A rental firm sends photo booths to weddings, fairs and company parties. It needs a roaming humanoid photo booth robot with a 32-inch portrait touch screen. An operator drives it to the guests by radio. They choose a picture, pose and take a print. The head looks round and nods.

Crews change every night. The units are wheeled through venues, knocked in vans, leaned on by guests and wiped with damp cloths. All use is indoors, at 5 to 35 °C. Crews must reach the printer and battery without tools.

It is a middle-priced product: it should look finished, but expensive tooling must earn its keep. The maker is a builder of event machines with machining, printing, plastics, sheet-metal, welding, painting and electronics work in reach, and the usual outside moulders, foundries, forges and extruders.

| Need | Target or limit |
|---|---|
| Volume | 200 a year |
| Width, length, height | at most 650, 650, 1,800 mm |
| Mass, ready to work | at most 65 kg |
| Monitor, given | 440 x 740 x 61 mm, 8.7 kg, VESA 300 x 200, M6 |
| Printer, given | 292 x 203 x 197 mm, 5.9 kg, 102 x 152 prints |
| Later printers | to 370 x 300 x 220 mm, 140 N |
| Computer, given | VESA 75, M4 |
| Extra cameras | one on the head, one at the screen's upper edge; 1/4-20, 1 kg each |
| Speed, level floor | 1.5 m/s |
| Stop from full speed | within 1 m |
| Ramp; door sill | 1 in 12; 12 mm |
| Stability | stands on a 10° slope, facing any way |
| Head | turns 40° and nods 10°, each way |
| Supply | 24 V battery, 700 W, a 3-hour event |
| Emergency stop | stops all motion; screen stays on |

**Design reasoning**

**Tall, narrow and leaned on**

The width limit and the 10° slope pull against each other. I estimate 58 kg, with the centre of mass 493 mm up and 33 mm ahead of the axle, because the screen hangs in front. The heavy things therefore go low: the battery is slung under the chassis and the printer stands just above it.

A slot at hand height would suit guests better. Raising the 5.9 kg printer by 470 mm lifts the centre of mass by 5.9 × 470 / 58 = 48 mm. That costs about 1° of tilt, which the slope target can't spare. The slot is therefore at 230 mm.

**Keeping the driven wheels on the floor**

| Base | Result |
|---|---|
| Two driven wheels, one castor ahead | tips backward at atan(33/493) = 4° |
| Four castors, driven wheels fixed | at a ramp's foot the driven wheels hang about 6 mm in the air |
| Four castors, driven wheels on sprung arms | chosen |

Each 165 mm hub motor rides on a trailing arm, 105 mm behind its pivot. It can drop 11 mm and rise 9 mm. The spring gives 8 mm × 11 N/mm = 88 N at 50 mm from the pivot. With the motor's own weight, that presses each tyre down with about 85 N. Forward thrust adds 82.5/105 = 0.8 of itself.

At the 65 kg limit, a 1 in 12 ramp takes 53 N, rolling about 13 N and a start at 0.5 m/s² 33 N. That is 99 N × 0.0825 m = 8.2 N m, against 2 × 5 N m rated. The grip needed is 99 / (170 + 79) = 0.4. Backward thrust would take the same 79 N off, so on a ramp the robot always faces uphill. Spring-applied brakes of 8 N m sit on both motors and close when power goes.

Small omni wheels at nose and tail guard against tipping. The nose wheel runs 7 mm above the floor and meets a sill before the castors do.

**A steel frame inside a plastic figure**

The shells could carry the screen, but then every lean on the glass would work their bonded seams. A welded frame carries it instead: four posts, a deck, and two spines of 25 x 25 x 1.5 tube up to the neck. A 95 N push at the top of the glass acts 903 mm above the deck. Each spine takes 43 N m on a section of about 1,000 mm³, or 43 MPa against 235.

Four M8 standoffs, 55 mm long, pass freely through 22 mm holes in the chest and hold the screen plate. A foot on the skirt and an M4 stay to the fixed housing of the neck's bearings steady it. The screen leans back 14°.

**A head that must not pinch**

The neck turns on two 6805 bearings in a turned housing. The servo stands beside the shaft and drives it through a 1:1 link, so the 16 mm bore stays free for cables. A servo in line with the shaft would block it. Pan takes 45° each way, with pins at 50°.

A second servo tilts the head 15° each way in a yoke that rises out of the neck. At full nod the 2 kg head needs 2 × 9.81 × 0.13 × sin 15° = 0.7 N m, and a 1 kg camera 360 mm above the axis another 0.9. The forward offset brings it to 2 N m or a little more. The servo is rated at 2 and limited to 3.5. The neck enters the head at the level of the tilt axis, so the gap is only 6 mm fore and aft and 2 mm at the sides. Nodding moves it between about 1 and 7 mm at front and back; whether that can catch a child's finger must be tried before release. The collar is soft silicone.

**Shells and pieces at 200 a year**

Injection tools for a skirt 880 mm high would never pay at this volume, and hand lay-up costs hours on every shell. Vacuum forming needs one cheap tool a shell, but the shells must draw off it. The skirt, torso and head are therefore split into halves, bonded over straps or frames, filled and painted.

| Pieces | Material | Process and what it asks |
|---|---|---|
| Chassis, frame, wheel arms | S235 | laser, bending, sawn tube, welding |
| Nose and tail legs, camera strap, bearing cheek, head bracket | S355 | laser and bending |
| Screen plate, shelf, trays, servo cheek | aluminium 5052-H32 | laser and bending; inside radius of one thickness |
| Pivot blocks, axle clamps, pan housing, shaft and lever | aluminium 6061-T6 | milling and turning |
| Pins | stainless 303 | turning |
| Skirt, door, torso, head shells | ABS | vacuum forming and routing |
| Arms, shoulder caps, waist band | PA6 | rotational moulding, for closed hollow shapes |
| Skirt lugs, 1,200 a year | ABS | injection moulding, with draft |
| Neck, chute, head frames, small covers | ABS, PETG, PA12 | printing |
| Collar | silicone | pressed in a mould |
| Faceplate; ear rings | acrylic | forming; turning |
| Eyes | tinted resin | printing |

Motors, castors, servos, bearings, monitor, printer, computer, converters, sensors, locks and fasteners are bought.

**Power, stopping and leads**

The pack holds 25.9 V × 20 Ah = 518 Wh, or 173 W on average over three hours. Screen, computer and lights take about 80 W of that. Driving adds 300 W and printing 300 W. The controller holds the wheels during a print, so the two don't meet.

The stop button opens the drive relay. Wheels and head lose power, the brakes close, and the computer runs on. A knob behind the door releases the brakes by Bowden cables for pushing by hand.

Motor leads stay low and climb through slots in the chassis. Head leads climb between the spines and through the pan shaft. Three screen leads leave the skirt through a 28 mm grommet.

**Building it and reaching inside**

Wheel arms and castors go under the chassis first, then frame, shelf, trays and pan unit. Skirt, torso and arms are joined on the bench and lowered over the frame as one body. Screen, neck and head follow.

For service, one quarter-turn lock frees the rear door. The printer is unstrapped and slid out, and the battery then lifts through the shelf's opening. The printer must come out first; that is the price of keeping both low.

**Check against the brief**

| Target | Verdict |
|---|---|
| Width, length, height | met as drawn: 590, about 573, 1,630 mm; width and length to be checked again with the wider skirt and the longer nose |
| Mass | to be weighed: budget 51.5 kg, sum of pieces nearer 58 |
| Monitor, printer, computer | met: M6 studs at 300 x 200; 2 mm of play each side of the printer; M4 screws at 75 x 75 |
| Later printers | room met, 376 x 310 x 244 mm, and load too: 35 N a foot, midway between spacers 164 mm apart, makes about 45 MPa in the shelf's 85 mm strips, against 160. There is a second pair of strap slots in the shelf, as the inner pair lies under a printer 300 mm wide; they need their own guides and print tray, and another chute if their prints leave at another height |
| Camera mounts | met: 1/4-20 on both, and 10 N × 37 mm / 24 mm³ = 15 MPa in the strap, against 355; nodding with a camera on the head is to be tested, as the servo then works at its rating or just above. The controller must then keep to the 10° asked, which takes off about 0.5 N m |
| 1.5 m/s | met: 174 rpm on 165 mm tyres |
| Stop within 1 m | to be tested: 1.5² / (2 × 1.3) = 0.87 m, if the tyres grip as estimated, which leaves 0.13 / 1.5 = 0.09 s for relay and brakes to act |
| Ramp | met by calculation if it faces uphill; grip to be tested |
| Sill | to be tested |
| 10° slope | missed: holding takes 58 × 9.81 × sin 10° = 99 N and the tyres give about 58 × 1.3 = 75, so it slides from about 7° when it faces downhill, where the pull of the slope takes load off the tyres. It tips at about 12°, but at 11° with castors swivelled badly and 10° with a camera too. Locks on the front castors, which bear most when it faces downhill, must close once it stands; their hold is to be tested, and the brakes' knob must free them too. Held like that, it rocks forward: about the front castors its weight steadies it with 569 × (0.106 × cos 10° − 0.493 × sin 10°) = 11 N m, but the sprung wheels lift it with at least (170 − 0.8 × 75) × 0.139 = 15. The nose wheel's longer reach, asked for below, must catch it here too |
| Head | met: 45° and 15° |
| 24 V, 700 W | met at the units' ratings, as drives and printer take turns: 80 + 300 + 40 for the brakes + 82 for the servos = 502 W before losses; short peaks of the printer and the drives go higher |
| 3 hours | to be tested |
| Emergency stop | met for wheels and screen; that the servo's gears hold a head with a camera is to be tested |
| Tool-free access | met |
| Van knocks, damp cloths, 5 to 35 °C | not shown: knocks on seams and strapped units, wiping round slot and louvres, a cold start, and the heat inside at 35 °C are to be tested |
| Middle price | not costed; units, tools and labour must be added up for 200 a year before release |

Weak spots, of which I accept only the last:
- A sideways push of about 569 N × 112 / 1,308 = 49 N at the top of the glass tips it. The castors must stand wider: the 95 N that the frame is reckoned for takes 95 × 1,308 / 569 = 218 mm in place of 112, and their pivots 20 more, as the wheels can swivel inward. That swells and squares the skirt, which must stay within 650 mm, but gives more margin across a slope; the push is to be tested, as the mass is an estimate and the springs let it lean first.
- If the front castors stop dead, it can tip from about 0.75 m/s. Full speed is for clear, level floors, and the controller slows near people. The nose wheel must reach further ahead, by an amount to be worked out for a dead stop at 1.5 m/s and kept within the 650 mm of length; that uses up more of the driven wheels' drop at a ramp's foot.
- There is no bumper. A contact edge on hem and screen must cut the wheels' power but not the head's, as guests lean on the screen; the stopping distances are to be tested. The sensors near the floor don't see table tops, so a scanner looks level ahead from the skirt, 530 mm up and below the screen. It sees 22.5° upward, and so a top at 740 mm from (740 − 530) / tan 22.5° = 507 mm ahead to its limit of 3 m. A stop from full speed takes 0.87 m, and the screen stands 0.11 m ahead of the skirt there. That it finds thin and dark tops is to be tested. Nearer, at the sides and behind, the operator must watch for them.
- Guests stoop for their prints.

The model that follows has the scanner for table tops, but none of the other changes yet. I hold back its release for all of them, castor locks included.

design.py (build123d, millimetres) builds the pieces and their assembly, and ends with product, the parts list, where each made piece names the folder of its shop programs. Part 1 of 4:

FILE: design.py
"""Roaming photo booth robot with a 32-inch touch screen. It faces -x, and its left side is -y."""

import functools
import math

from build123d import *


# Stock
SHEET, TRAY, BRACKET, STRIP, PLATE, THICK_PLATE, FOOT_PLATE = 1.5, 2, 2.5, 3, 4, 6, 8
TUBE, TUBE_WALL, TUBE_CORNER, VENT = 25, 1.5, 3, 4
CLEAR = {3: 3.4, 4: 4.5, 5: 5.5, 6: 6.6, 8: 9}
CLINCH_HOLE = {3: 4.2, 4: 5.4}
PILOT = {2.9: 2.3, 4.2: 3.3}
BOND = 0.15  # glue line
SEAM = BOND / 2

# Skins. A row is: height, front, widest line, back, half width, fullness. Widths
SKIRT = tuple((z, -deep, 0, deep, wide, 2.25) for z, deep, wide in (
    (10, 243, 274), (130, 251, 282), (250, 247, 277), (370, 235, 263), (490, 220, 246), (610, 198, 221), (730, 169, 187), (830, 135, 150), (925, 95, 108)))
TORSO = ((946, -72, 0, 106, 113, 2.3), (962, -98, 0, 108, 120, 2.3), (978, -123, 0, 111, 129, 2.3), (996, -135, 0, 112, 139, 2.4), (1020, -137, 0, 113, 151, 2.5),
         (1070, -133, 0, 113, 175, 2.6), (1120, -126, 0, 113, 198, 2.7), (1170, -115, 0, 114, 204, 2.8), (1208, -102, 0, 114, 201, 2.8), (1225, -90, 0, 110, 190, 2.6),
         (1238, -75, 0, 101, 162, 2.4), (1251, -67, 0, 89, 120, 2.2), (1264, -61, 0, 74, 80, 2.1), (1280, -55, 0, 57, 58, 2), (1296, -54, 0, 54, 54, 2), (1320, -54, 0, 54, 54, 2))
HEAD = ((1348, -46, -26, -6, 16, 2.1), (1350, -66, -26, 12, 32, 2.1), (1356, -86, -25, 28, 48, 2.2), (1366, -102, -24, 43, 60, 2.2), (1387, -120, -22, 68, 75, 2.3),
        (1415, -132, -20, 86, 87, 2.3), (1460, -140, -20, 101, 99, 2.3), (1505, -144, -20, 102, 104, 2.3), (1550, -139, -20, 92, 99, 2.3), (1580, -128, -21, 77, 87, 2.25),
        (1602, -111, -22, 60, 72, 2.2), (1615, -91, -22, 42, 57, 2.1), (1624, -64, -22, 18, 36, 2), (1628, -30, -22, -14, 7, 2))
SHOULDER = ((1090, -44, 8, 61, 51, 3), (1130, -48, 7, 63, 52, 3), (1175, -52, 6, 64, 52, 3), (1205, -47, 6, 60, 48, 2.9), (1225, -34, 6, 47, 38, 2.7),
            (1236, -17, 6, 29, 22, 2.4), (1239, 0, 6, 12, 6, 2))
# The arm in its own upright plane. A row is: reach and height of the inner edge, the same of the outer edge, half thickness, fullness
ARM = ((14, 1212, -14, 1212, 14, 2), (32, 1205, -32, 1205, 32, 2), (42, 1192, -42, 1192, 42, 2), (45, 1172, -45, 1172, 45, 2), (45, 1140, -45, 1140, 45, 2), (45, 1100, -45, 1100, 45, 2),
       (44, 1030, -44, 1030, 44, 2), (47, 979, -38, 960, 42, 2.1), (50, 956, -30, 900, 40, 2.4), (56, 942, -23, 858, 39, 2.6), (63, 935, -14, 836, 38, 2.7), (72, 929, 7, 831, 38, 2.7),
       (91, 915, 47, 825, 37, 2.6), (123, 892, 96, 810, 36, 2.4), (164, 862, 134, 792, 32, 2.3), (190, 838, 161, 777, 27.5, 2.2))
# The hand's rows go on with the place and the depth of the crease beside the thumb, and the depth of those between the fingers
HAND = ((210, 821, 179, 763, 25, 2.2, 10, 0, 0), (234, 809, 194, 750, 25, 2.3, 10, 0.8, 0), (257, 796, 208, 739, 23, 2.4, 9.5, 3, 0), (270, 781, 217, 732, 21, 2.4, 7.5, 4, 0),
        (269, 768, 223, 727, 19.5, 2.4, 4, 3, 0), (269, 756, 229, 721, 18, 2.4, 1, 0, 1.2), (280, 741, 240, 712, 16.5, 2.4, 0, 0, 2.3), (289, 726, 254, 703, 15, 2.3, 0, 0, 1.6),
        (291, 714, 266, 699, 12, 2.2, 0, 0, 0.3), (289, 707, 274, 698, 8.5, 2, 0, 0, 0))
ARM_RINGS, ARM_BREAKS = 100, (38, 70)  # upper arm, forearm and hand
ARM_POINTS, FINGER_CREASES = 48, (8, 12, 16)  # points round a section; a crease's place is counted in them from the inner edge

WALL, LINER, ARM_WALL, PRINT_WALL, FACE_WALL = 4, 3, 3, 2, 2.2
HEM_Z, SKIRT_TOP, BAND_Z, WAIST_Z, TORSO_TOP = 31.5, 912, 909, 958, 1301
BAND_X, BAND_Y, BAND_AFT, BAND_EDGE, BAND_GAP = 109, 124, 2, 9, 1.2
BAND_WINDOW, TORSO_SCREW_Y = (156, 144, 22), 97
DOOR_X, DOOR_Z, DOOR_TOP, DOOR_HALF, DOOR_GAP, JAMB_LIP, JAMB_LAP, JAMB_X = 101, 122, 730, 208, 2.5, 10, 12, 68
SEAM_STRAP, SEAM_STRAP_Z = 40, (45, 890)
TORSO_STRAP, TORSO_STRAP_Z, SHOULDER_PLATE = 50, (973, 1290), (50, 48, 5)
STOP_Z, STOP_HOLE, START_Z, START_HOLE, DOOR_LOCK_Z, COVER_LOCK_Z = 830, 22.3, 789, 16.2, 706, 1572  # IEC 60947-5-1 panel holes
LOCK_HOLE, LOCK_FLATS, CAM_DEPTH, CAM_REACH = 19.3, 16.3, 15, 30  # standard 19 mm cam lock
CHARGE_Y = 60  # capped charge socket, to the right of the start button
SKIRT_FITTINGS = ((START_Z, 0), (START_Z, CHARGE_Y))  # start, charge
SCANNER_Z, SCANNER_DIP, SCANNER_HOLE, SCANNER_BORE, SCANNER_SEAT, SCANNER_PITCH = 340, 35, 30, 14, 22, 22  # it sees the floor from 220 to 1500 ahead of the skirt
TABLE_SCANNER = (530, 0)  # height and dip; it looks out under the screen for table tops
GROMMET_AT, GROMMET_HOLE = (-44, 686), 28  # passes an HDMI plug
SLOT_WIDE, SLOT_HIGH, SLOT_Z, CHUTE_SCREW = 126, 28, 230, (16, 258)  # print slot
LUG_X, LUG_Y, LUG_REACH, LUG_PITCH, LUG_HIGH = 78, 80, 26, 28, 24  # two lugs at each side and two in front
LUG_WIDE, LUG_WALL, LUG_BOSS, LUG_BORE, LUG_FACE_R, LUG_DRAFT = 44, 3, (13, 10), (6.1, 5.87), 250, 1
SHOULDER_Y, SHOULDER_Z, SHOULDER_DRAFT, CAP_Y, CAP_Z, CAP_EDGE = 196, 1156, 3, 243, 1100, 6
ARM_X, ARM_Y, ARM_R, ARM_TURN, WRIST, CURL = 6, 238, 45, 36, 175, 225
CAP_FLAT, CAP_HOLE, CAP_SLOT, CAP_SLOT_Z, CAP_SLOT_DEEP = CAP_Y - SHOULDER_Y - 0.6, 2 * (ARM_R + BOND), 52, (1095, 1181), 10
ARM_SCREWS, KEY_HOLE = ((10, -14), (10, 14)), 14
FOREARM_AT, FOREARM_HOLE, BODY_WASHER, RIVET_NUT = (127, 803), 8, (20, 5.3, 1.5), (7, 10, 1.5)  # where each forearm is screwed to the skirt
HATCH_HALF, HATCH_Z, HATCH_TOP, HATCH_GAP, HATCH_LIP, HATCH_LAP, HATCH_FRAME_X = 70, 1096, 1200, 1, 6, 10, 100  # hatch over the pan drive
HATCH_INSET, COUNTERSINK, LOUVRE, LOUVRE_Z = 10, 9, (90, 6), range(1118, 1179, 12)

# Running gear
WHEEL_D, WHEEL_WIDE, TRACK, AXLE_D, AXLE_FLAT, AXLE_END = 165, 46, 400, 16, 6.5, 110
BRAKE_D, BRAKE_LONG, BRAKE_NOTCH, RELEASE_R, RELEASE_TURN = 88, 34, 80, 85, 15
BRAKE_FACE = WHEEL_WIDE / 2 + BRAKE_LONG
AXLE_Z = WHEEL_D / 2
CHASSIS_Z, CHASSIS_X, CHASSIS_Y, CHASSIS_CORNER = 120, 232, 262, (120, 236)
CHASSIS_TOP = CHASSIS_Z + PLATE
CLAMP_WIDE, CLAMP_LONG, CLAMP_PITCH, SADDLE_HIGH, SADDLE_GROOVE, CAP_HIGH, CAP_DROP = 60, 44, (36, 24), 10, 4, 16, 0.5
CASTOR_D, CASTOR_HIGH, CASTOR_TRAIL, CASTOR_PITCH, CASTOR_PLATE = 75, 95, 20, 44, 2.5
FRONT_CASTOR, REAR_CASTOR, REAR_CASTOR_TURN = (-159, 100), (140, 135), 45  # all four swivel 8 or more inside the hem; the rear plates are turned clear of the frame's feet
GUARD_X, GUARD_D, GUARD_WIDE, NOSE_LIFT = 207, 50, 43, 7  # anti-tip wheels: the tail wheel runs on the floor, the nose wheel above it, where it leads the castors up a sill
LEG_WIDE, LEG_FOOT, LEG_PITCH, LEG_HOLE = 30, 47, (16, 76), 14
PIVOT_X, PIVOT_Z, PIVOT_D, SWING_Y, SWING_WIDE, BLOCK, BLOCK_HOLES, BLOCK_TAP = -105, AXLE_Z, 8, 135, 76, (20, 69, 45), ((0, -24), (0, -6), (0, 12)), (14, 18)
CLIP_GROOVE, CLIP_THICK, PIN_LONG = 6, 0.7, 83
SWING_Z, BUMP, DROOP = 95, 5, 6  # underside of a wheel arm's web; its degrees up and down, 9 and 11 at the wheel
SPRING_X, SPRING_WIRE, SPRING_D, SPRING_COILS, SPRING_FREE, DROOP_WASHER, BUFFER = -55, 2, 18, 3.5, 30, (20, 6.4, 1.5), (16, 12)
SPRING_FITTED = CHASSIS_Z - SWING_Z - STRIP
BATTERY, BATTERY_X, BATTERY_DROP, BATTERY_PITCH, BATTERY_SOCKET, WEBBING = (170, 136, 72), 102, 70, (130, 164), 22, (25, 1.5)
BATTERY_PAD = 2  # 3 mm foam, squeezed by a third
FUSE_X, FUSE_Y, FUSE_HOLE = -43, 14, 15.2
BREAKER, BREAKER_BUSH, BREAKER_HOLE, BREAKER_PITCH = (32, 15, 30), (12, 10), 12.2, 20  # the main fuse is a panel breaker with an M12 x 1 bush
RADARS, RADAR_PITCH = ((-160, -160, 35), (-212, 0, 0), (-160, 160, -35), (224, 0, 180)), 24
CLIFF_AT, CLIFF_HOLE, MOTION_SENSOR_X = (200, 100), 12.2, -155
RISER_X, RISER_Y, RISER_SLOT = 65, 161, (54, 14)
SHELF, SHELF_LIFT, SHELF_LIP, SHELF_PITCH = (376, 313), 10, 14, (164, 228)
SHELF_TOP = CHASSIS_TOP + SHELF_LIFT + SHEET
PRINTER, PRINTER_X, PRINTER_STRAP_X = (292, 203, 197), 36, 140
PRINTER_FACE = PRINTER_X - PRINTER[0] / 2
GUIDE_X, GUIDE_THICK, GUIDE_PLAY, GUIDE_LEAD = (-40, 188), 8, 2, (20, 6)
PRINT_TRAY_X, PRINT_TRAY_Z, PRINT_TRAY_WIDE, PRINT_TRAY_FOOT, PRINT_TRAY_PITCH = -193, 229, 116, (24, 150), 134

# Frame and trays
POST_X, POST_Y, FOOT_BOLT, RAIL_Z, SPINE_Y, NECK_PLATE_Z = 112, 170, 28, 380, 50, 1239
DECK_Z = RAIL_Z + TUBE
POST_LONG, CROSS_LONG, RAIL_LONG, SPINE_LONG = RAIL_Z - CHASSIS_TOP - FOOT_PLATE, 2 * POST_Y + TUBE, 2 * POST_X - TUBE, NECK_PLATE_Z - DECK_Z
TRAY_X, TRAY_Y, TRAY_SCREW_X, PANEL_X, PANEL_Z = (20, 160), 178, 28, 170, 34
SWITCH_Y, RELEASE_Y = -50, 36
EARTH_STUDS, EDGE_STRIP = ((-30, 0), (95, 25)), (72, 172)
BOARD_TRAY_Z, BOARD_TRAY, BOARD_TRAY_PITCH = 620, (230, 230), 210
# Cased units: length, width, height, and the pitches of their fixing holes
INVERTER, DRIVER, FUSE_BLOCK = (170, 100, 55, 182, 80), (80, 110, 30, 92, 50), (80, 56, 28, 92, 0)
RELAY, RESISTOR, CONVERTER = (32, 32, 36, 44, 0), (50, 16, 16, 62, 0), (60, 45, 22, 72, 0)
DIODE, MOTION_SENSOR = (30, 30, 16, 42, 0), (36, 36, 15, 48, 0)
COMPUTER, COMPUTER_VESA = (115, 110, 40), 75
CONTROL_BOARD, CONTROL_PITCH, STANDOFF, PCB = (110, 84), (100, 74), 10, 1.6
SOCKETS = {"supply": (-39, -35), "relay": (-27, -35), "driver": (-13, -35), "radar 1": (2, -35), "radar 2": (17, -35), "radar 3": (32, -35), "radar 4": (32, -25), "charge": (47, -20),
           "stop": (-39, 35), "computer": (-27, 35), "servo feed": (-14, 35), "pan": (0, 35), "tilt": (14, 35), "lights": (32, 35), "light feed": (47, 20), "radio": (-46, 20),
           "scanner": (-6, -8), "motion": (-6, -1), "cliff 1": (-6, 8), "cliff 2": (-6, 15)}
LAMP_D, LAMP_PITCH, LAMP_SOCKET, EAR_BOARD_D, EAR_BOARD_HOLE, EAR_LED_CIRCLE = 43, 20, 5, 78, 8, 69

# Screen: places are across, up and behind the middle of its glass
SCREEN_AT, LEAN, SCREEN_SIZE, VESA = (-232.5, 0, 949), 14, (440, 740, 22), (300, 200)
SCREEN_PAN, BOX_WIDE, BOX_UP, BOX_DEPTH = (412, 676, 29), 380, (-160, 150), 60
LID_LONG, LID_DEPTH, LID_SCREWS = 80, 31, (310, 382)
CHEST_DEPTH, CHEST_UP, CHEST_PITCH, CHEST_SPACER = 68, 216, (64, 56), 55
CHEST_HOLE, CHEST_GAP, WAIST_HOLE, COLLAR_PLAY = 22, 2, 11, 2.5  # the formed body may lie 2 off the welded frame each way
PLATE_WIDE, PLATE_TOP, PLATE_FOOT, PLATE_WINDOW, VESA_SLOT, STUD_NUT = 420, 286, -128, (200, 116), 44, 3
FOOT_WIDE, FOOT_Z, FOOT_HOLE = 70, 820, 6.6  # the plate's foot, and its screw in the skirt
VESA_DEPTH = CHEST_DEPTH - PLATE - STUD_NUT
STAY_Z, STAY_D, STAY_HOLE, STAY_BEND, STAY_TAB = 1257, 4, 9, 270, 20
STRAP_WIDE, STRAP_SCREWS, STRAP_SLOPE = 36, (245, 274), 3
STRAP_Y = (PLATE_WIDE - STRAP_WIDE) / 2  # a camera 110 wide on the clamp stays clear of the moving head
PLUGS, PLUG_DEPTH, PLUG_LONG = (-70, -45, -20), 43, 50
STRAP_RUN = (234, 336, 36, 40, 79)  # where it starts and first bends, then its three legs

# Neck: all inside collar and neck
PAN, PAN_STOP, TILT, TILT_STOP = 45, 50, 15, 17
HOUSING_Z, HOUSING_D, HOUSING_HIGH, HOUSING_LIP, HOUSING_THROAT, HOUSING_CIRCLE = NECK_PLATE_Z + THICK_PLATE, 60, 60, 3, 34, 50
BEARING = (25, 37, 7)  # 6805
SLIP, PRESS = 0.03, 0.02  # a shaft under its bearing's bore, for retaining compound; a seat under its outer ring
SHAFT_Z, SHAFT_BORE, SHAFT_SHOULDER, SHAFT_FLAT, FLANGE_D, FLANGE_THICK, CHEEK_Z = 1225, 16, 28, 11.5, 42, 11, 1318
CIRCLIP_GROOVE = (23.9, 1.3)  # DIN 471
FLANGE_SCREWS, NECK_SCREWS, CHEEK_FOOT = [(x, y) for x in (-15, 15) for y in (-6, 6)], ((-28, 7), (28, 7)), (34, 0.5, 14)
CRANK, LEVER_HUB, LEVER_TIP, LEVER_THICK, SERVO_X, LINK_PLAY = 25, 18, 6, 8, 55, 0.25
STOP_PIN_R, STOP_PIN_D, STOP_PIN_HOLE, TILT_STOP_R, TILT_SLOT = 26, 6, 5.97, 36, 9.5
HORN_Z = SHAFT_Z - BRACKET - 2 * LINK_PLAY
SERVO_SEAT, SERVO_EAR, SERVO_PITCH, SERVO_MIDDLE, HORN_CIRCLE = 17.5, 2.5, (48, 10), 10, 14  # standard 40 x 20 servo
COLLAR_Z, COLLAR_D, COLLAR_HIGH, COLLAR_WALL, COLLAR_EDGE, COLLAR_PLATE_D, NECK_D, NECK_HIGH, NECK_FLOOR = 1294, 120, 33, 1.5, 7, 116, 86, 70, 5
NECK_SLOT = (NECK_D + 12, NECK_D + 4)  # the tilt axis lies level with this opening in the head, so that the gap round the neck stays under 8
TILT_Z, SERVO_CHEEK_Y, BEARING_CHEEK_Y, CHEEK_WIDE, BRACKET_HIGH, HEAD_PITCH, TILT_SPACER = 1360, -18.5, 26.5, 40, 54, (26, 39), 3.5
BRACKET_LEG, BRACKET_NOTCH, TILT_SEAT = ((10, -13, 10), (15, 29, 5), (20, 36, 5)), (10.5, 23), 12.99
BRIDGE, BRIDGE_WALL, BRIDGE_HOLE, HEAD_CABLE_X, HEAD_CABLE_HOLE = (60, 24), 5, 10, -16, 16
TILT_JOURNAL, TILT_PILOT, TILT_FLANGE = (5, 5), 7, (20, 1.5)
NECK_Z, BRACKET_Y = CHEEK_Z - NECK_FLOOR, SERVO_SEAT - SERVO_EAR - BRACKET - SERVO_CHEEK_Y

# Head: places on the face are across and up from the middle of the light ring
FACE_AT, FACE_LEAN, RING_WIDE, RING_DEEP = (-104.5, 0, 1490), 3, 22, 6
EYE_AT, EYE_D, LENS_UP, LENS_HOLE, BEZEL_D, CAMERA_PITCH, FACE_BOSS = (36, 29), 36, -38, 50, 76, 34, 4  # standard 38 mm camera board, M2
EAR_X, EAR_Y, EAR_Z, EAR_D, EAR_BORE, EAR_HIGH, EAR_CAP_D, EAR_CAP_SEAT, EAR_CAP_HIGH, EAR_PAD = -17, 99, 1507, 90, 44, 13, 59, 10, 12, 2
FACE_LUGS, PILOT_DEEP = [(s * x, y) for x, y in ((45, 63), (45, -69)) for s in (-1, 1)], 8.5
EAR_SCREW_PITCH, EAR_RECESS, EAR_FLOOR = 51, 57, 7
EAR_WELL_D, EAR_WELL, FACE_STRIP, FACE_STRIP_Z = 80, 12, (8, 1.6), 10  # the seats of the lights are white
EAR_CUP_D, EAR_CUP_RIM, EAR_HOLE, PLUG_WINDOW = 83.4, 85.6, 83.7, (11, 22)
BULKHEAD_Z, BULKHEAD_TOP, PILLAR_D, BULKHEAD_HOLES = 28, 108, 8, ((26, [(0, LENS_UP)]), (40, [(0, 76), (0, -88), (-46, -28), (46, -28)]))
CROWN_X, CROWN_D, CROWN_HOLE, CROWN_CATCH_Z, COVER_X, COVER_GAP, COVER_LIP_Z = -12, 112, 88, 1596, 64, 0.6, 1430
COVER_RIB, COVER_FRAME_X, HOOK_WINDOW, CROWN_OPENING, CROWN_FLANGE, CROWN_LEAD = 2.5, 51, (6, 14), 91, (56, 3), 16
MOUNT_Z, MOUNT_PAD, MOUNT_INSERT, MOUNT_PIN = 1620, (44, 28), (8, 6.35, 12.7), (5, 14)  # ISO 1222 seat with its pin hole, under the crown cap


def sin(degrees):
    return math.sin(math.radians(degrees))


def cos(degrees):
    return math.cos(math.radians(degrees))


def grid(across, along, x=0, y=0):
    """The corners of a rectangle about x, y; two places if one pitch is 0."""
    return [(x + u, y + v) for u in sorted({-across / 2, across / 2}) for v in sorted({-along / 2, along / 2})]


def circle(diameter, count, start=45):
    return [(diameter / 2 * cos(start + 360 * k / count), diameter / 2 * sin(start + 360 * k / count)) for k in range(count)]


SIDES, FLIP = (-1, 1), Rot(180, 0, 0)
SCREEN = Plane(SCREEN_AT, x_dir=(0, 1, 0), z_dir=(cos(LEAN), 0, -sin(LEAN)))
FACE = Plane(FACE_AT, x_dir=(0, 1, 0), z_dir=(cos(FACE_LEAN), 0, sin(FACE_LEAN)))
ARM_PLANES = [Plane((ARM_X, s * ARM_Y, 0), x_dir=(-cos(ARM_TURN), -s * sin(ARM_TURN), 0), z_dir=(-s * sin(ARM_TURN), cos(ARM_TURN), 0)) for s in SIDES]
SHOULDER_FLATS = [Pos(0, s * SHOULDER_Y, SHOULDER_Z) * Rot(0, 0, -s * SHOULDER_DRAFT) * Rot(-s * 90, 0, 0) for s in SIDES]
EARS = [Pos(EAR_X, s * EAR_Y, EAR_Z) * Rot(-s * 90, 0, 0) for s in SIDES]
EAR_WELLS = [ear * Pos(0, 0, -EAR_WELL) for ear in EARS]
FACE_SEAT = FACE.location * Pos(0, 0, PRINT_WALL) * Rot(0, 180, 0)
BULKHEAD_BED, COVER_FRAME_BED = Plane((0, 0, BULKHEAD_Z + PRINT_WALL), (0, 1, 0), (0, 0, -1)), Plane((COVER_FRAME_X, 0, FACE_AT[2]), (0, 0, 1), (1, 0, 0))
EYES = [FACE_SEAT * Pos(-s * EYE_AT[0], EYE_AT[1]) for s in SIDES]
CAMERA_SCREWS = grid(CAMERA_PITCH, CAMERA_PITCH, y=LENS_UP)
WHEELS = [Pos(0, s * TRACK / 2, AXLE_Z) * Rot(0, 0, 90 - s * 90) * Rot(-90, 0, 0) for s in SIDES]
CASTORS = [(x, s * y) for x, y in (FRONT_CASTOR, REAR_CASTOR) for s in SIDES]
GUARDS = [(-GUARD_X, 0, GUARD_D / 2 + NOSE_LIFT), (GUARD_X, 0, GUARD_D / 2)]
RELEASE_PULL = round(RELEASE_R * sin(RELEASE_TURN))
CLIFF_SENSORS = [Pos(CLIFF_AT[0], s * CLIFF_AT[1], CHASSIS_TOP) for s in SIDES]
MOTION_SENSOR_AT = Pos(MOTION_SENSOR_X, 0, CHASSIS_Z) * FLIP * Rot(0, 0, 90)
RADAR_PLACES = [Pos(x, y) * Rot(0, 0, turn) for x, y, turn in RADARS]
DECK = Pos(0, 0, DECK_Z + TRAY)
BOARD_WALL = Plane.YZ.location * Pos(0, BOARD_TRAY_Z, TUBE / 2 + TRAY)
INVERTER_AT, COMPUTER_AT = Pos(-90, -62) * Rot(0, 0, 90), Pos(-93, 105)
DRIVER_AT, FUSE_BLOCK_AT, RELAY_AT, RESISTOR_AT, DIODE_AT = Pos(85, -108), Pos(85, 120), Pos(52, 0) * Rot(0, 0, 90), Pos(64, 74), Pos(142, 80) * Rot(0, 0, 90)
CONVERTERS_AT, CONTROL_AT, RADIO_AT = [Pos(x, -55) * Rot(0, 0, 90) for x in (-85, 0, 85)], Pos(0, 48), Pos(-92, 68)
SWITCH, RELEASE = (Pos(PANEL_X, y, DECK_Z + TRAY + PANEL_Z) * Rot(0, 90, 0) for y in (SWITCH_Y, RELEASE_Y))
FUSES = [Pos(FUSE_X, s * FUSE_Y, CHASSIS_TOP) for s in SIDES]
CHEST_PLATE = SCREEN.location * Pos(0, CHEST_UP, CHEST_DEPTH + CHEST_SPACER)
CHEST_BAR_TIP = (CHEST_PLATE * Pos(0, 0, THICK_PLATE)).position
CHEST_BAR_LONG = -TUBE / 2 - CHEST_BAR_TIP.X
SCREEN_PLATE = SCREEN.location * Pos(0, 0, CHEST_DEPTH)
STAY_ROOT = (SCREEN_PLATE * Pos(0, STAY_BEND, -PLATE / 2)).position
PAN_SERVO, SERVO_SHELF_Z = Pos(SERVO_X, 0, HORN_Z) * Rot(0, 0, -90), HORN_Z - SERVO_SEAT + SERVO_EAR
SERVO_PLUG = (12, 7, 30)  # passes the pan shaft's bore
SERVO_PLUGS = [Pos(0, s * (SPINE_Y - (TUBE + SERVO_PLUG[1]) / 2), 1085) for s in SIDES]
TILT_SERVO = Plane((0, -BRACKET_Y, TILT_Z), x_dir=(0, 0, 1), z_dir=(0, -1, 0)).location
STOP_PIN_TURN = PAN_STOP + math.degrees(math.acos((CRANK**2 + STOP_PIN_R**2 - (LEVER_TIP + STOP_PIN_D / 2) ** 2) / (2 * CRANK * STOP_PIN_R)))
STOP_PINS = [(s * STOP_PIN_R * sin(STOP_PIN_TURN), STOP_PIN_R * cos(STOP_PIN_TURN)) for s in SIDES]
CUT, KEEP = Mode.SUBTRACT, Mode.INTERSECT


# ---- Features


def block(x0, x1, y0, y1, z0, z1, mode=Mode.ADD, on=Location()):
    with Locations(on * Pos(x0, y0, z0)):
        Box(x1 - x0, y1 - y0, z1 - z0, align=Align.MIN, mode=mode)


def boss(d, z0, z1, at=((0, 0),), on=Location(), mode=Mode.ADD):
    with Locations(*[on * Pos(x, y, (z0 + z1) / 2) for x, y in at]):
        Cylinder(d / 2, z1 - z0, mode=mode)


def bore(d, z0, z1, at=((0, 0),), on=Location()):
    boss(d, z0, z1, at, on, CUT)


def outline(points, plane=Plane.XY):
    """A sketch through points; a third number rounds that corner."""
    turning = sum(a[0] * b[1] - b[0] * a[1] for a, b in zip(points, [*points[1:], points[0]]))
    with BuildSketch(plane) as sketch:
        Polygon(*[p[:2] for p in (points if turning > 0 else points[::-1])], align=None)
        for x, y, radius in (p for p in points if len(p) == 3):
            fillet(sketch.vertices().sort_by_distance((x, y, 0))[0], radius)
    return sketch.sketch


def pad(x0, x1, y0, y1, radius, plane=Plane.XY):
    return outline([(x0, y0, radius), (x1, y0, radius), (x1, y1, radius), (x0, y1, radius)], plane)


def mirrored(half):
    """The whole of an outline from its +x half."""
    return [*half, *[(-p[0], *p[1:]) for p in half[::-1]]]


def turned(profile, mode=Mode.ADD):
    revolve(outline(profile, Plane.XZ), Axis.Z, mode=mode)


def hexagon(across, z0, z1, mode=Mode.ADD):
    extrude(outline(circle(across / cos(30), 6, 0), Plane.XY.offset(z0)), z1 - z0, mode=mode)


def laid(part, bed):
    """The part in the frame of the face that it lies on."""
    with BuildPart() as lying:
        add(bed.location.inverse() * part)
    return lying.part


def bent(middle, thick, plane):
    """The section of a sheet bent along a middle line, with an inside radius of one thickness."""
    points = [Vector(*p) for p in middle]
    ways = [(b - a).normalized() for a, b in zip(points, points[1:])]
    faces = []
    for side in SIDES:
        faces.append([])
        for p, a, b in zip(points, [ways[0], *ways], [*ways, ways[-1]]):
            corner, turn = p + Vector(-a.Y - b.Y, a.X + b.X) * (side * thick / 2 / (1 + a.dot(b))), side * a.cross(b).Z
            faces[-1].append((corner.X, corner.Y) if abs(turn) < 1e-6 else (corner.X, corner.Y, thick if turn > 0 else 2 * thick))
    return outline(faces[0] + faces[1][::-1], plane)


# ---- Skins. The large shells are cut from them in the robot's own frame


def eased(rows, count):
    """Rows at even steps on a cubic spline through the given ones."""
    steps = [math.dist(a, b) for a, b in zip(rows, rows[1:])]
    rates = [[(v - u) / h for u, v in zip(a, b)] for a, b, h in zip(rows, rows[1:], steps)]
    slopes = [rates[0], *rates]
    for _ in range(30):
        slopes[0], slopes[-1] = ([(3 * r - s) / 2 for r, s in zip(rates[end], slopes[near])] for end, near in ((0, 1), (-1, -2)))
        for k, (g, h) in enumerate(zip(steps, steps[1:]), 1):
            slopes[k] = [(h * (3 * p - s) + g * (3 * q - t)) / (2 * (g + h)) for p, q, s, t in zip(rates[k - 1], rates[k], slopes[k - 1], slopes[k + 1])]
    out = []
    for i in range(count):
        s, k = i * sum(steps) / (count - 1), 0
        while k < len(steps) - 1 and s > steps[k]:
            s, k = s - steps[k], k + 1
        t, h = s / steps[k], steps[k]
        out.append([(1 + 2 * t) * (1 - t) ** 2 * a + t * (1 - t) ** 2 * h * p + t * t * (3 - 2 * t) * b + t * t * (t - 1) * h * q
                    for a, b, p, q in zip(rows[k], rows[k + 1], slopes[k], slopes[k + 1])])
    return out


def oval(fullness, count=24, start=45):
    """Points round a unit oval: fullness 2 is an ellipse, 3 nearly a rounded square."""
    return [(c / r, s / r) for c, s in circle(2, count, start + 180 / count) for r in [(abs(c) ** fullness + abs(s) ** fullness) ** (1 / fullness)]]


def loop(points):
    return Wire([Edge.make_spline(points, periodic=True, parameters=list(range(len(points) + 1)))])


def lofted(rings, depth, breaks=()):
    """The solid whose surface lies depth under the one through the rings; its ends stay flat. A bent one is lofted in lengths, from break to break."""
    sections, last, count = [], len(rings) - 1, len(rings[0])
    for i, ring in enumerate(rings):
        below, above = rings[max(i - 1, 0)], rings[min(i + 1, last)]
        points = [p - (ring[(k + 1) % count] - ring[k - 1]).cross(above[k] - below[k]).normalized() * depth for k, p in enumerate(ring)]
        if i in (0, last):
            square, middle = (ring[0] - ring[count // 2]).cross(ring[count // 4] - ring[0]).normalized(), sum(points, Vector()) / count
            points = [p - square * (p - middle).dot(square) for p in points]
        sections.append(loop(points))
    if not breaks:
        return Solid.make_loft(sections)
    lengths = [Shell.make_loft(sections[a:b + 1]).face() for a, b in zip((0, *breaks), (*breaks, last))]
    return Solid(Shell([*lengths, Face(sections[0]), Face(sections[-1])]))


@functools.cache
def skin(rows, depth=0):
    return lofted([[Vector(widest + c * (back - front) / 2 + c * c * ((back + front) / 2 - widest), s * half, z) for c, s in oval(fullness)]
                   for z, front, widest, back, half, fullness in eased(rows, 2 * len(rows))], depth)


def skirt_row(z):
    return min(eased(SKIRT, 400), key=lambda row: abs(row[0] - z))


def within(solid, *planes):
    """What lies on the side to which each plane faces."""
    for plane in planes:
        solid = solid.split(plane)
    return solid


def between(solid, plane, start, end):
    return within(solid, plane.offset(start), -plane.offset(end))


def layer(rows, outer, inner):
    """Keeps, of what is built so far, the layer between two depths under a skin."""
    add(skin(rows, outer), mode=KEEP)
    add(skin(rows, inner), mode=CUT)


@functools.cache
def spot(rows, start, way):
    """The place where a ray from inside meets a skin: z points out of it and x upward."""
    point, normal = max(skin(rows).find_intersection_points(Axis(start, way)), key=lambda hit: hit[0].dot(Vector(way)))
    return Plane(point, x_dir=Vector(0, 0, 1) - normal * normal.Z, z_dir=normal).location


def on_back(rows, z, y=0):
    return spot(rows, (0, y, z), (1, 0, 0))


def on_front(y, z):
    return spot(SKIRT, (0, y, z), (-1, 0, 0))


def forearm_seat(side):
    """Under the flange of the rivet nut in a forearm, facing the skirt."""
    return on_front(side * FOREARM_AT[0], FOREARM_AT[1]) * Pos(0, 0, RIVET_NUT[2] + 0.02) * FLIP


def foot_seat():
    """On the flange of the rivet nut in the skirt that takes the screen plate's foot."""
    return on_front(0, FOOT_Z) * Pos(0, 0, RIVET_NUT[2])


def scanner_seat(z=SCANNER_Z, dip=SCANNER_DIP):
    """Behind the front skirt; z is the way the scanner looks."""
    return Plane(on_front(0, z).position, (0, 1, 0), (-cos(dip), 0, -sin(dip))).offset(-SCANNER_SEAT).location


def hatch_screws():
    pitch = (2 * (HATCH_HALF - HATCH_INSET), HATCH_TOP - HATCH_Z - 2 * HATCH_INSET)
    return [spot(TORSO, (0, y, z), (1, 0, 0)) for y, z in grid(*pitch, y=(HATCH_Z + HATCH_TOP) / 2)]


def door_hinge():
    return on_back(SKIRT, DOOR_Z + DOOR_GAP).position


def door_sill():
    """The inner edge of the jamb's sill."""
    return Pos(door_hinge().X - WALL - LINER, 0, DOOR_Z + JAMB_LIP)


def lock_hole(rows, z, wall):
    """Routed along x through a sloping wall, and so a little wider than the standard's."""
    return lock_outline(Pos((on_back(rows, z) * Pos(0, 0, -wall / 2)).position) * Rot(0, 90, 0), -0.2)


def striker_place():
    return on_back(SKIRT, DOOR_LOCK_Z) * Pos(CAM_REACH, 0, 0.1 - CAM_DEPTH)


def lug_places():
    """On the chassis, against the inside of the skirt, with x pointing at the wall."""
    rays = [*[((x, 0), (0, s, 0)) for x in (-LUG_X, LUG_X) for s in SIDES], *[((0, s * LUG_Y), (-1, 0, 0)) for s in SIDES]]
    walls = [Plane(spot(SKIRT, (*start, CHASSIS_TOP + LUG_HIGH / 2), way)).offset(-WALL - BOND) for start, way in rays]
    return [Plane((w.origin.X, w.origin.Y, 0), x_dir=(w.z_dir.X, w.z_dir.Y, 0)).location for w in walls]


def curl(reach):
    """How far the hand bends inward out of the arm's plane."""
    return max(reach - WRIST, 0) ** 2 / CURL


def arm_ring(u0, z0, u1, z1, half, fullness, place, thumb, fingers):
    ring, first = [], -ARM_POINTS // 2 - 1
    for k, (c, s) in enumerate(oval(fullness, ARM_POINTS, (first - 0.5) * 360 / ARM_POINTS), first):
        reach = (u0 + u1 + c * (u0 - u1)) / 2
        crease = thumb * math.exp(-((k + place) / 1.6) ** 2) + fingers * sum(math.exp(-(k + j) ** 2) for j in FINGER_CREASES)
        ring.append(Vector(reach, (z0 + z1 + c * (z0 - z1)) / 2, s * (half - crease) + curl(reach)))
    return ring


@functools.cache
def arm_body(depth=0):
    rings = [arm_ring(*row) for row in eased([*[row + HAND[0][len(row):] for row in ARM], *HAND], ARM_RINGS)]
    with BuildPart() as arm:
        add(lofted(rings, depth, ARM_BREAKS))
        # The flat that is bolted to the shoulder runs out down the arm
        flat = [(70, depth), (CAP_Z - SHOULDER_Z, depth), (CAP_Z - SHOULDER_Z - 100, depth - 10), (70, depth - 10)]
        extrude(outline(flat, Plane(ARM_PLANES[0].location.inverse() * SHOULDER_FLATS[0] * Plane.YZ.location)), ARM_R, both=True, mode=CUT)
        if depth:
            fingertip = arm_body().faces().filter_by(lambda face: face.is_planar).sort_by(Axis.Y)[0]
            split(bisect_by=-Plane(fingertip.center(), z_dir=fingertip.normal_at()).offset(-depth))
    return arm.part


@functools.cache
def torso_body(depth=0):
    """With a flat on the chest for the screen, and drafted flats on the shoulders."""
    flats = [Plane((0, s * SHOULDER_Y, 0), z_dir=(t * sin(SHOULDER_DRAFT), -s * cos(SHOULDER_DRAFT), 0)).offset(depth) for s in SIDES for t in SIDES]
    return within(skin(TORSO, depth), SCREEN.offset(CHEST_DEPTH + CHEST_GAP + depth), *flats)


@functools.cache
def cap_body(depth=0):
    with BuildPart() as cap:
        add(within(skin(SHOULDER, depth), Plane.XY.offset(CAP_Z + depth)))
        fillet(cap.faces().sort_by(Axis.Z)[0].edges(), CAP_EDGE - depth)
        split(bisect_by=Plane.XZ.offset(depth - CAP_FLAT))
    return cap.part


def arched(deep, wide, plane=Plane.XY):
    """The skirt's section in eight arcs."""
    x, y = 0.76 * deep, 0.76 * wide
    with BuildSketch(plane) as sketch:
        with BuildLine():
            for s in SIDES:
                ThreePointArc((s * x, -y), (s * deep, 0), (s * x, y))
                ThreePointArc((-x, s * y), (0, s * wide), (x, s * y))
        make_face()
        fillet(sketch.vertices(), 0.9 * deep)
    return sketch.sketch


@functools.cache
def band_body(depth=0):
    with BuildPart() as band:
        extrude(arched(BAND_X - depth, BAND_Y - depth, Plane((BAND_AFT, 0, depth))), WAIST_Z - BAND_Z - 2 * depth, (0, 0, 1))
        fillet(band.faces().filter_by(Plane.XY).edges(), BAND_EDGE - depth)
    return band.part


@functools.cache
def face_body(depth=0):
    """The front of the head in the frame of the light ring, in which z points backward."""
    return within(skin(HEAD, depth).transform_shape(FACE.forward_transform), -Plane.XY.offset(BULKHEAD_Z + 4))


def face_outline(depth):
    """The section under the head's skin just behind the plane of the light ring. Drawn straight back, it gives the face light a wall on which a flat strip lies."""
    return within(face_body(depth), -Plane.XY.offset(PRINT_WALL)).faces().filter_by(Plane.XY)[0]


def door_outline(grow=0):
    with BuildSketch(Plane.YZ) as sketch:
        add(outline(mirrored([(DOOR_HALF, DOOR_Z, 22), (DOOR_HALF, 470, 900), (DOOR_HALF - 28, DOOR_TOP, 90)])))
        if grow:
            offset(amount=grow)
    return sketch.sketch


def hatch_outline(grow=0):
    return pad(-HATCH_HALF - grow, HATCH_HALF + grow, HATCH_Z - grow, HATCH_TOP + grow, HATCH_INSET + grow, Plane.YZ.offset(HATCH_FRAME_X))


def slot_outline(grow=0):
    return pad(-SLOT_WIDE / 2 - grow, SLOT_WIDE / 2 + grow, SLOT_Z - SLOT_HIGH / 2 - grow, SLOT_Z + SLOT_HIGH / 2 + grow, 6 + grow, Plane.YZ)


def lock_outline(place=Location(), less=0):
    with BuildSketch(Plane(place)) as sketch:
        Circle((LOCK_HOLE - less) / 2)
        Rectangle(2 * LOCK_HOLE, LOCK_FLATS - less, mode=KEEP)
    return sketch.sketch


# ---- Skirt


def make_front_skirt():
    with BuildPart() as skirt:  # two halves whose bonded seams are filled and painted over
        block(-300, -SEAM, -300, 300, HEM_Z, SKIRT_TOP)
        layer(SKIRT, 0, WALL)
        extrude(slot_outline(), -300, mode=CUT)
        bore(GROMMET_HOLE, -10, 5, on=on_front(*GROMMET_AT))
        for z in (SCANNER_Z, TABLE_SCANNER[0]):
            bore(SCANNER_HOLE, -10, 5, on=on_front(0, z))
        bore(RIVET_NUT[0], -10, 5, on=on_front(0, FOOT_Z))
        for s in SIDES:
            bore(CLEAR[4], -10, 5, on=on_front(s * CHUTE_SCREW[0], CHUTE_SCREW[1]))
            bore(FOREARM_HOLE, 0, 10, on=forearm_seat(s))
    return skirt.part


def make_rear_skirt():
    with BuildPart() as skirt:
        block(SEAM, 300, -300, 300, HEM_Z, SKIRT_TOP)
        layer(SKIRT, 0, WALL)
        extrude(door_outline(), 300, mode=CUT)
        bore(STOP_HOLE, -10, 5, on=on_back(SKIRT, STOP_Z))
        for place in SKIRT_FITTINGS:
            bore(START_HOLE, -10, 5, on=on_back(SKIRT, *place))
    return skirt.part


def make_seam_strap():
    with BuildPart() as strap:
        block(-SEAM_STRAP / 2, SEAM_STRAP / 2, 0, 300, *SEAM_STRAP_Z)
        layer(SKIRT, WALL + BOND, WALL + BOND + LINER)
    return strap.part


def make_door_jamb():
    with BuildPart() as jamb:
        block(JAMB_X, 300, -DOOR_HALF - JAMB_LAP, DOOR_HALF + JAMB_LAP, DOOR_Z - JAMB_LAP, DOOR_TOP + JAMB_LAP)
        layer(SKIRT, WALL + BOND, WALL + BOND + LINER)
        extrude(door_outline(-JAMB_LIP), 300, mode=CUT)
    return jamb.part


def make_door():
    with BuildPart() as door:
        extrude(Pos(DOOR_X, 0) * door_outline(-DOOR_GAP), 300)
        layer(SKIRT, 0, WALL)
        extrude(lock_hole(SKIRT, DOOR_LOCK_Z, WALL), 10, both=True, mode=CUT)
    return door.part


def make_door_hook():
    """It stands on the jamb's sill and reaches down behind it."""
    with BuildPart() as hook:
        extrude(outline([(LINER + 1, 0), (LINER + 1, 26), (-2, 26), (-6, 4), (-6, -6), (-2.2, -6), (-1.2, -5), (-2.9, 0)], Plane.XZ), 22, both=True)
        add(door_sill().inverse() * skin(SKIRT, WALL + SEAM), mode=KEEP)
    return hook.part


def ramps(place):
    """The section of a striker: a lock's cam rides up one of its ramps."""
    return outline(mirrored([(6, 0), (12, 2), (12, CAM_DEPTH)]), Plane(place * Plane.YZ.location))


def make_door_striker():
    with BuildPart() as striker:
        extrude(ramps(Location()), 7, both=True)
        add(striker_place().inverse() * skin(SKIRT, WALL + BOND + LINER + SEAM), mode=KEEP)
    return striker.part


def lug_pins(mode):
    """The tapered holes for two heat-set inserts M5."""
    with Locations(*at(grid(0, LUG_PITCH, -LUG_REACH), LUG_BOSS[1] / 2)):
        Cone(LUG_BORE[0] / 2, LUG_BORE[1] / 2, LUG_BOSS[1], mode=mode)


def make_skirt_lug():
    """A ribbed angle, bonded to the skirt and screwed to the chassis."""
    (d, high), lean = LUG_BOSS, LUG_HIGH * sin(LUG_DRAFT)
    axis, back = Axis((-LUG_FACE_R, 0, 0), (0, 0, 1)), -LUG_REACH - 8
    with BuildPart() as lug:
        for y in (-LUG_PITCH / 2, LUG_PITCH / 2):
            extrude(outline([(x, y + v) for v, x in mirrored([(1.1, -LUG_REACH), (1.1, 0)])]), LUG_HIGH, taper=LUG_DRAFT)
        split(bisect_by=Plane((-LUG_WALL, 0, LUG_HIGH - 3), z_dir=(sin(35), 0, -cos(35))))
        revolve(outline([(back - 5, 0), (1, 0), (1, LUG_HIGH), (lean - LUG_WALL, LUG_HIGH), (-LUG_WALL, LUG_WALL, 1), (back - 5, LUG_WALL)], Plane.XZ), axis)
        with Locations((-LUG_FACE_R - 0.02, 0, LUG_HIGH / 2)):
            Cone(LUG_FACE_R, LUG_FACE_R - lean, LUG_HIGH, rotation=(0, 0, 180), mode=KEEP)
        extrude(pad(back, 10, -LUG_WIDE / 2, LUG_WIDE / 2, 8), LUG_HIGH, taper=LUG_DRAFT, mode=KEEP)
        with Locations(*at(grid(0, LUG_PITCH, -LUG_REACH), high / 2)):
            Cone(d / 2, d / 2 - high * sin(LUG_DRAFT), high)
        lug_pins(CUT)
    return lug.part


def make_print_chute():
    mouth = PRINT_TRAY_X - 3
    with BuildPart() as chute:
        extrude(pad(-76, 76, SLOT_Z - 24, SLOT_Z + 38, 8, Plane.YZ), -300)
        add(skin(SKIRT, WALL + BOND + PRINT_WALL), mode=CUT)
        for s in SIDES:
            boss(11, -14, 0, on=on_front(s * CHUTE_SCREW[0], CHUTE_SCREW[1]))
        add(skin(SKIRT, WALL + BOND), mode=KEEP)
        extrude(slot_outline(-0.4), -300)
        add(skin(SKIRT), mode=KEEP)
        split(bisect_by=-Plane.YZ.offset(mouth))
        extrude(slot_outline(-0.4 - PRINT_WALL), -300, mode=CUT)
        # Three ribs slide the print down and out
        for y in (-35, 0, 35):
            extrude(outline([(mouth, SLOT_Z - 12), (mouth, SLOT_Z - 2), (-240, SLOT_Z - 11), (-240, SLOT_Z - 12)], Plane.XZ.offset(y)), 1, both=True)
        for s in SIDES:
            bore(5, -15, 0, on=on_front(s * CHUTE_SCREW[0], CHUTE_SCREW[1]))
    return chute.part


def scanner_holder(z, dip):
    """Its flange is bonded inside the skirt, and its spigot lies flush outside."""
    window, seat = on_front(0, z), scanner_seat(z, dip)
    with BuildPart() as holder:
        boss(SCANNER_HOLE + 24, -WALL - 3, 0, on=window)
        boss(SCANNER_PITCH + 8, 0, SCANNER_SEAT + 10, on=seat)
        add(skin(SKIRT, WALL + BOND), mode=KEEP)
        boss(SCANNER_HOLE - 2 * BOND, -WALL - 2, 1, on=window)
        add(skin(SKIRT), mode=KEEP)
        bore(SCANNER_BORE, 0, 2 * SCANNER_SEAT, on=seat)
        bore(PILOT[2.9], 0, PILOT_DEEP, grid(SCANNER_PITCH, 0), seat)
    return holder.part


def make_scanner_holder():
    return scanner_holder(SCANNER_Z, SCANNER_DIP)


def make_table_holder():
    return scanner_holder(*TABLE_SCANNER)

def make_hem_trim():
    _, _, _, deep, wide, fullness = skirt_row(HEM_Z + 2)

    def edge(depth, z):
        return Face(loop([Vector(c * (deep - depth), s * (wide - depth), z) for c, s in oval(fullness)]))

    with BuildPart() as trim:
        extrude(edge(-1, -1.5), 5)
        extrude(edge(WALL + 1, -1.5), 5, mode=CUT)
        extrude(edge(0, 0) - edge(WALL, 0), 5, mode=CUT)
    return trim.part


# ---- Waist, torso and arms


def band_window():
    return pad(-BAND_WINDOW[0] / 2, BAND_WINDOW[0] / 2, -BAND_WINDOW[1] / 2, BAND_WINDOW[1] / 2, BAND_WINDOW[2])


def band_mouth():
    """The opening that takes the top of the skirt."""
    return arched(*[size + BAND_GAP for size in skirt_row(BAND_Z)[3:5]])


def make_waist_band():
    with BuildPart() as band:
        add(band_body())
        add(band_body(ARM_WALL), mode=CUT)
        extrude(band_mouth(), BAND_EDGE, mode=CUT)
        extrude(band_window(), WAIST_Z - BAND_Z, mode=CUT)
        bore(CLEAR[5], BAND_EDGE, WAIST_Z - BAND_Z, grid(0, 2 * TORSO_SCREW_Y))
    return band.part


@functools.cache
def torso_shell():
    with BuildPart() as shell:  # chest and back are bonded over straps, like the skirt's halves
        add(between(torso_body(), Plane.XY, WAIST_Z + SEAM, TORSO_TOP))
        add(torso_body(WALL), mode=CUT)
    return shell.part


def make_chest():
    with BuildPart() as chest:
        add(within(torso_shell(), -Plane.YZ.offset(-SEAM)))
        bore(CHEST_HOLE, -2, 8, grid(*CHEST_PITCH, y=CHEST_UP), SCREEN_PLATE)
        bore(STAY_HOLE, -90, -40, [(0, STAY_Z)], Plane.YZ.location)
    return chest.part


def make_back():
    with BuildPart() as back:
        add(within(torso_shell(), Plane.YZ.offset(SEAM)))
        for flat in SHOULDER_FLATS:
            bore(CLEAR[6], -8, 2, ARM_SCREWS, flat)
        extrude(hatch_outline(), 30, mode=CUT)
    return back.part


def make_hatch():
    """Air that comes in under the hem leaves through its louvres."""
    with BuildPart() as hatch:
        extrude(hatch_outline(-HATCH_GAP), 30)
        layer(TORSO, 0, WALL)
        with BuildSketch(Plane.YZ.offset(HATCH_FRAME_X)):
            with Locations(*[(0, z) for z in LOUVRE_Z]):
                SlotOverall(*LOUVRE)
        extrude(amount=30, mode=CUT)
        with Locations(*[screw * Pos(0, 0, 1) for screw in hatch_screws()]):
            CounterSinkHole(CLEAR[4] / 2, COUNTERSINK / 2 + 1, 2 * WALL, 90)
    return hatch.part


def make_hatch_frame():
    with BuildPart() as frame:
        extrude(hatch_outline(HATCH_LAP), 30)
        extrude(hatch_outline(-HATCH_LIP), 30, mode=CUT)
        boss(13, HATCH_FRAME_X, HATCH_FRAME_X + 30, [tuple(screw.position)[1:] for screw in hatch_screws()], Plane.YZ.location)
        add(skin(TORSO, WALL + SEAM), mode=KEEP)
        for screw in hatch_screws():
            bore(5, -20, 0, on=screw)
    return frame.part


def make_torso_foot():
    """Bonded across a side seam and onto the waist band; a screw draws both down on the frame."""
    with BuildPart() as foot:
        block(-18, 18, TORSO_SCREW_Y - 8, 140, WAIST_Z, WAIST_Z + 14)
        add(skin(TORSO, WALL + BOND), mode=KEEP)
        bore(6, WAIST_Z, WAIST_Z + 11, [(0, TORSO_SCREW_Y)])
    return foot.part


@functools.cache
def make_right_torso_strap():
    """It laps chest and back from the waist to the neck, and keeps them flush."""
    with BuildPart() as strap:
        block(-TORSO_STRAP / 2, TORSO_STRAP / 2, 0, 300, *TORSO_STRAP_Z)
        add(torso_body(WALL + BOND), mode=KEEP)
        add(torso_body(WALL + BOND + LINER), mode=CUT)
        bore(CLEAR[6], -12, 0, ARM_SCREWS, SHOULDER_FLATS[1])
    return strap.part


def make_left_torso_strap():
    with BuildPart() as strap:
        mirror(make_right_torso_strap(), Plane.XZ)
    return strap.part


def make_shoulder_plate():
    """Bent to the ridge of the shoulder and bonded across the seam, it leads an arm's load into chest and back alike."""
    wide, high, thick = SHOULDER_PLATE
    depth = WALL + BOND + LINER + SEAM + thick / 2
    ridge, fold = depth * sin(SHOULDER_DRAFT), 2 * SHOULDER_DRAFT
    with BuildPart() as plate:
        extrude(bent([(ridge + wide / 2, -depth), (ridge, -depth), (ridge - wide / 2 * cos(fold), -depth - wide / 2 * sin(fold))], thick, Plane.XZ), high / 2, both=True)
        bore(6, -depth - thick, 0, ARM_SCREWS)
    return plate.part


def arm_holes():
    """Place, diameter and depth in the left arm: two for the key, two for the shoulder screws and one for the rivet nut."""
    into = ARM_PLANES[0].location.inverse()
    return [*[(into * SHOULDER_FLATS[0] * Pos(x, y, ARM_Y + ARM_R - SHOULDER_Y + 0.5), KEY_HOLE, 12) for x, y in ARM_SCREWS],
            *[(into * SHOULDER_FLATS[0] * Pos(x, y) * FLIP, CLEAR[6], 8) for x, y in ARM_SCREWS], (into * forearm_seat(-1), RIVET_NUT[0], 8)]


@functools.cache
def make_left_arm():
    with BuildPart() as arm:
        add(arm_body())
        add(arm_body(ARM_WALL), mode=CUT)
        for place, d, depth in arm_holes():
            bore(d, -depth, 2, on=place)
    return arm.part


def make_right_arm():
    with BuildPart() as arm:
        mirror(make_left_arm(), Plane.XY)
    return arm.part


@functools.cache
def make_left_shoulder_cap():
    """It slides down over the top of the arm and hides its screws."""
    with BuildPart() as cap:
        add(cap_body())
        add(cap_body(ARM_WALL), mode=CUT)
        bore(CAP_HOLE, CAP_Z - 1, CAP_Z + CAP_EDGE, [(ARM_X, CAP_Y - ARM_Y)])
        with BuildSketch(Plane.XZ.offset(-CAP_FLAT)):
            with Locations((ARM_X, sum(CAP_SLOT_Z) / 2)):
                SlotCenterToCenter(CAP_SLOT_Z[1] - CAP_SLOT_Z[0], CAP_SLOT, rotation=90)
        extrude(amount=CAP_SLOT_DEEP, both=True, mode=CUT)
    return cap.part


def make_right_shoulder_cap():
    with BuildPart() as cap:
        mirror(make_left_shoulder_cap(), Plane.XZ)
    return cap.part


# ---- Collar, neck and head


def collar_profiles():
    """Outside and inside, each from the lower rim to the lip round the neck. The groove inside takes the collar plate."""
    outside, torso, neck, plate, seat = COLLAR_D / 2, TORSO[-1][4] + COLLAR_PLAY, NECK_D / 2 + 0.7, COLLAR_PLATE_D / 2, HOUSING_Z + HOUSING_HIGH - COLLAR_Z
    wall, roof = outside - COLLAR_WALL, COLLAR_HIGH - COLLAR_WALL
    return ([(outside, 0), (outside, COLLAR_HIGH, COLLAR_EDGE), (neck, COLLAR_HIGH)],
            [(torso + 1, 0), (torso, 1), (torso, seat), (plate, seat), (plate, seat + TRAY), (torso, seat + TRAY), (torso, seat + TRAY + 1), (wall, seat + TRAY + 3),
             (wall, roof, COLLAR_EDGE - COLLAR_WALL), (neck, roof)])


def make_collar():
    """A hollow boot of soft silicone that folds under a finger: at a full nod the chin stays 27 from the plate inside it."""
    outside, inside = collar_profiles()
    with BuildPart() as collar:
        turned([*outside, *inside[::-1]])
    return collar.part


def make_collar_plate():
    with BuildPart() as plate:
        boss(COLLAR_PLATE_D, 0, TRAY)
        bore(FLANGE_D + 1, 0, TRAY)
        bore(CLEAR[3], 0, TRAY, circle(HOUSING_CIRCLE, 4))
    return plate.part


def make_neck():
    with BuildPart() as neck:
        boss(NECK_D, 0, NECK_HIGH)
        chamfer(neck.edges().filter_by(GeomType.CIRCLE), 0.5)
        bore(NECK_D - 2 * PRINT_WALL, NECK_FLOOR, NECK_HIGH)
        bore(FLANGE_D + 0.6, 0, NECK_FLOOR)
        bore(4, 0, NECK_FLOOR, NECK_SCREWS)
    return neck.part


def plug_windows(z0, z1, points=((0, 0),)):
    """Behind the lamp boards' sockets."""
    with BuildSketch(Plane.XY.offset(z0)) as windows:
        with Locations(*points):
            RectangleRounded(*PLUG_WINDOW, 3)
    extrude(windows.sketch, z1 - z0, mode=CUT)


@functools.cache
def head_body(depth=0):
    """The left half, with the flat for the ear."""
    return between(skin(HEAD, depth), Plane.XZ, -depth or SEAM, EAR_Y - depth)


@functools.cache
def make_left_head_shell():
    with BuildPart() as shell:  # two halves whose bonded seam is filled and painted over
        add(within(head_body(), FACE.offset(RING_WIDE), -Plane.YZ.offset(COVER_X)))
        add(head_body(PRINT_WALL), mode=CUT)
        bore(EAR_HOLE, -EAR_WELL, 1, on=EARS[0])
        bore(CROWN_OPENING, CROWN_CATCH_Z, 1640, [(CROWN_X, 0)])
        with BuildSketch(Plane.XY.offset(TILT_Z)):
            SlotOverall(*NECK_SLOT)
        extrude(amount=30, both=True, mode=CUT)
    return shell.part


def make_right_head_shell():
    with BuildPart() as shell:
        mirror(make_left_head_shell(), Plane.XZ)
    return shell.part


def make_head_bridge():
    """A channel bonded from cheek to cheek; it stands on the tilt bracket."""
    (wide, high), deck = BRIDGE, TILT_Z + BRACKET_HIGH
    with BuildPart() as room:
        block(BRIDGE_WALL - wide / 2, wide / 2 - BRIDGE_WALL, -EAR_Y, EAR_Y, deck + BRIDGE_WALL, deck + high + 1)
        add(skin(HEAD, 2 * PRINT_WALL + 0.3), mode=KEEP)
    with BuildPart() as bridge:
        block(-wide / 2, wide / 2, -EAR_Y, EAR_Y, deck, deck + high)
        add(skin(HEAD, PRINT_WALL + BOND), mode=KEEP)
        add(room.part, mode=CUT)
        bore(CLEAR[4], deck, deck + BRIDGE_WALL, grid(*HEAD_PITCH))
        bore(HEAD_CABLE_HOLE, deck, deck + BRIDGE_WALL, [(HEAD_CABLE_X, 0)])
        bore(BRIDGE_HOLE, 0, wide - FACE_AT[0], FACE_LUGS[2:], FACE.location)  # for a driver to the face's lower screws
    return bridge.part


def make_bulkhead():
    """Bonded into the front of the head. The face light lies round its wall; the eyes' lamps and the camera stand on its pillars."""
    back, tip, eyes = BULKHEAD_Z + PRINT_WALL, PRINT_WALL - FACE_BOSS, grid(2 * EYE_AT[0], 0, y=EYE_AT[1])
    lamp_screws = [screw for eye in eyes for screw in grid(LAMP_PITCH, 0, *eye)]
    with BuildPart() as bulkhead:
        add(between(face_body(PRINT_WALL + BOND), Plane.XY, RING_WIDE + 0.3, back))
        add(between(face_body(2 * PRINT_WALL + 0.3), Plane.XY, 0, BULKHEAD_Z), mode=CUT)
        split(bisect_by=Plane.XZ.offset(-BULKHEAD_TOP))
        extrude(face_outline(RING_DEEP) - face_outline(RING_DEEP + PRINT_WALL), BULKHEAD_Z - PRINT_WALL, (0, 0, 1))
        boss(PILLAR_D, tip, BULKHEAD_Z, lamp_screws + CAMERA_SCREWS)
        bore(PILOT[2.9], tip, tip + PILOT_DEEP, lamp_screws)
        bore(3, tip, tip + 6, CAMERA_SCREWS)
        bore(CLEAR[3], BULKHEAD_Z, back, FACE_LUGS)
        plug_windows(BULKHEAD_Z, back, eyes)
        for d, places in BULKHEAD_HOLES:
            bore(d, BULKHEAD_Z, back, places)
        bore(5, BULKHEAD_TOP - 10, BULKHEAD_TOP, on=Pos(0, 0, RING_WIDE / 2) * Rot(-90, 0, 0))  # lead of the light strip
    return laid(bulkhead.part, BULKHEAD_BED)


def make_ear_cup():
    """Its spigot lies in the shell's hole, and its shoulder is bonded behind it."""
    floor, shoulder, inside, outside, rim = EAR_PAD - PILOT_DEEP, EAR_WELL - PRINT_WALL - SEAM, EAR_WELL_D / 2, EAR_CUP_D / 2, EAR_CUP_RIM / 2
    with BuildPart() as cup:
        turned([(0, floor), (outside, floor), (outside, shoulder - 4), (rim, shoulder - 2), (rim, shoulder), (outside, shoulder), (outside, EAR_WELL - 0.5), (outside - 0.5, EAR_WELL),
                (inside, EAR_WELL), (inside, floor + PRINT_WALL), (0, floor + PRINT_WALL)])
        for pitch, high in ((LAMP_PITCH, EAR_PAD), (EAR_SCREW_PITCH, EAR_WELL)):
            boss(7, floor, high, grid(pitch, 0))
            bore(PILOT[2.9], high - PILOT_DEEP, high, grid(pitch, 0))
        plug_windows(floor, 0)
    return cup.part
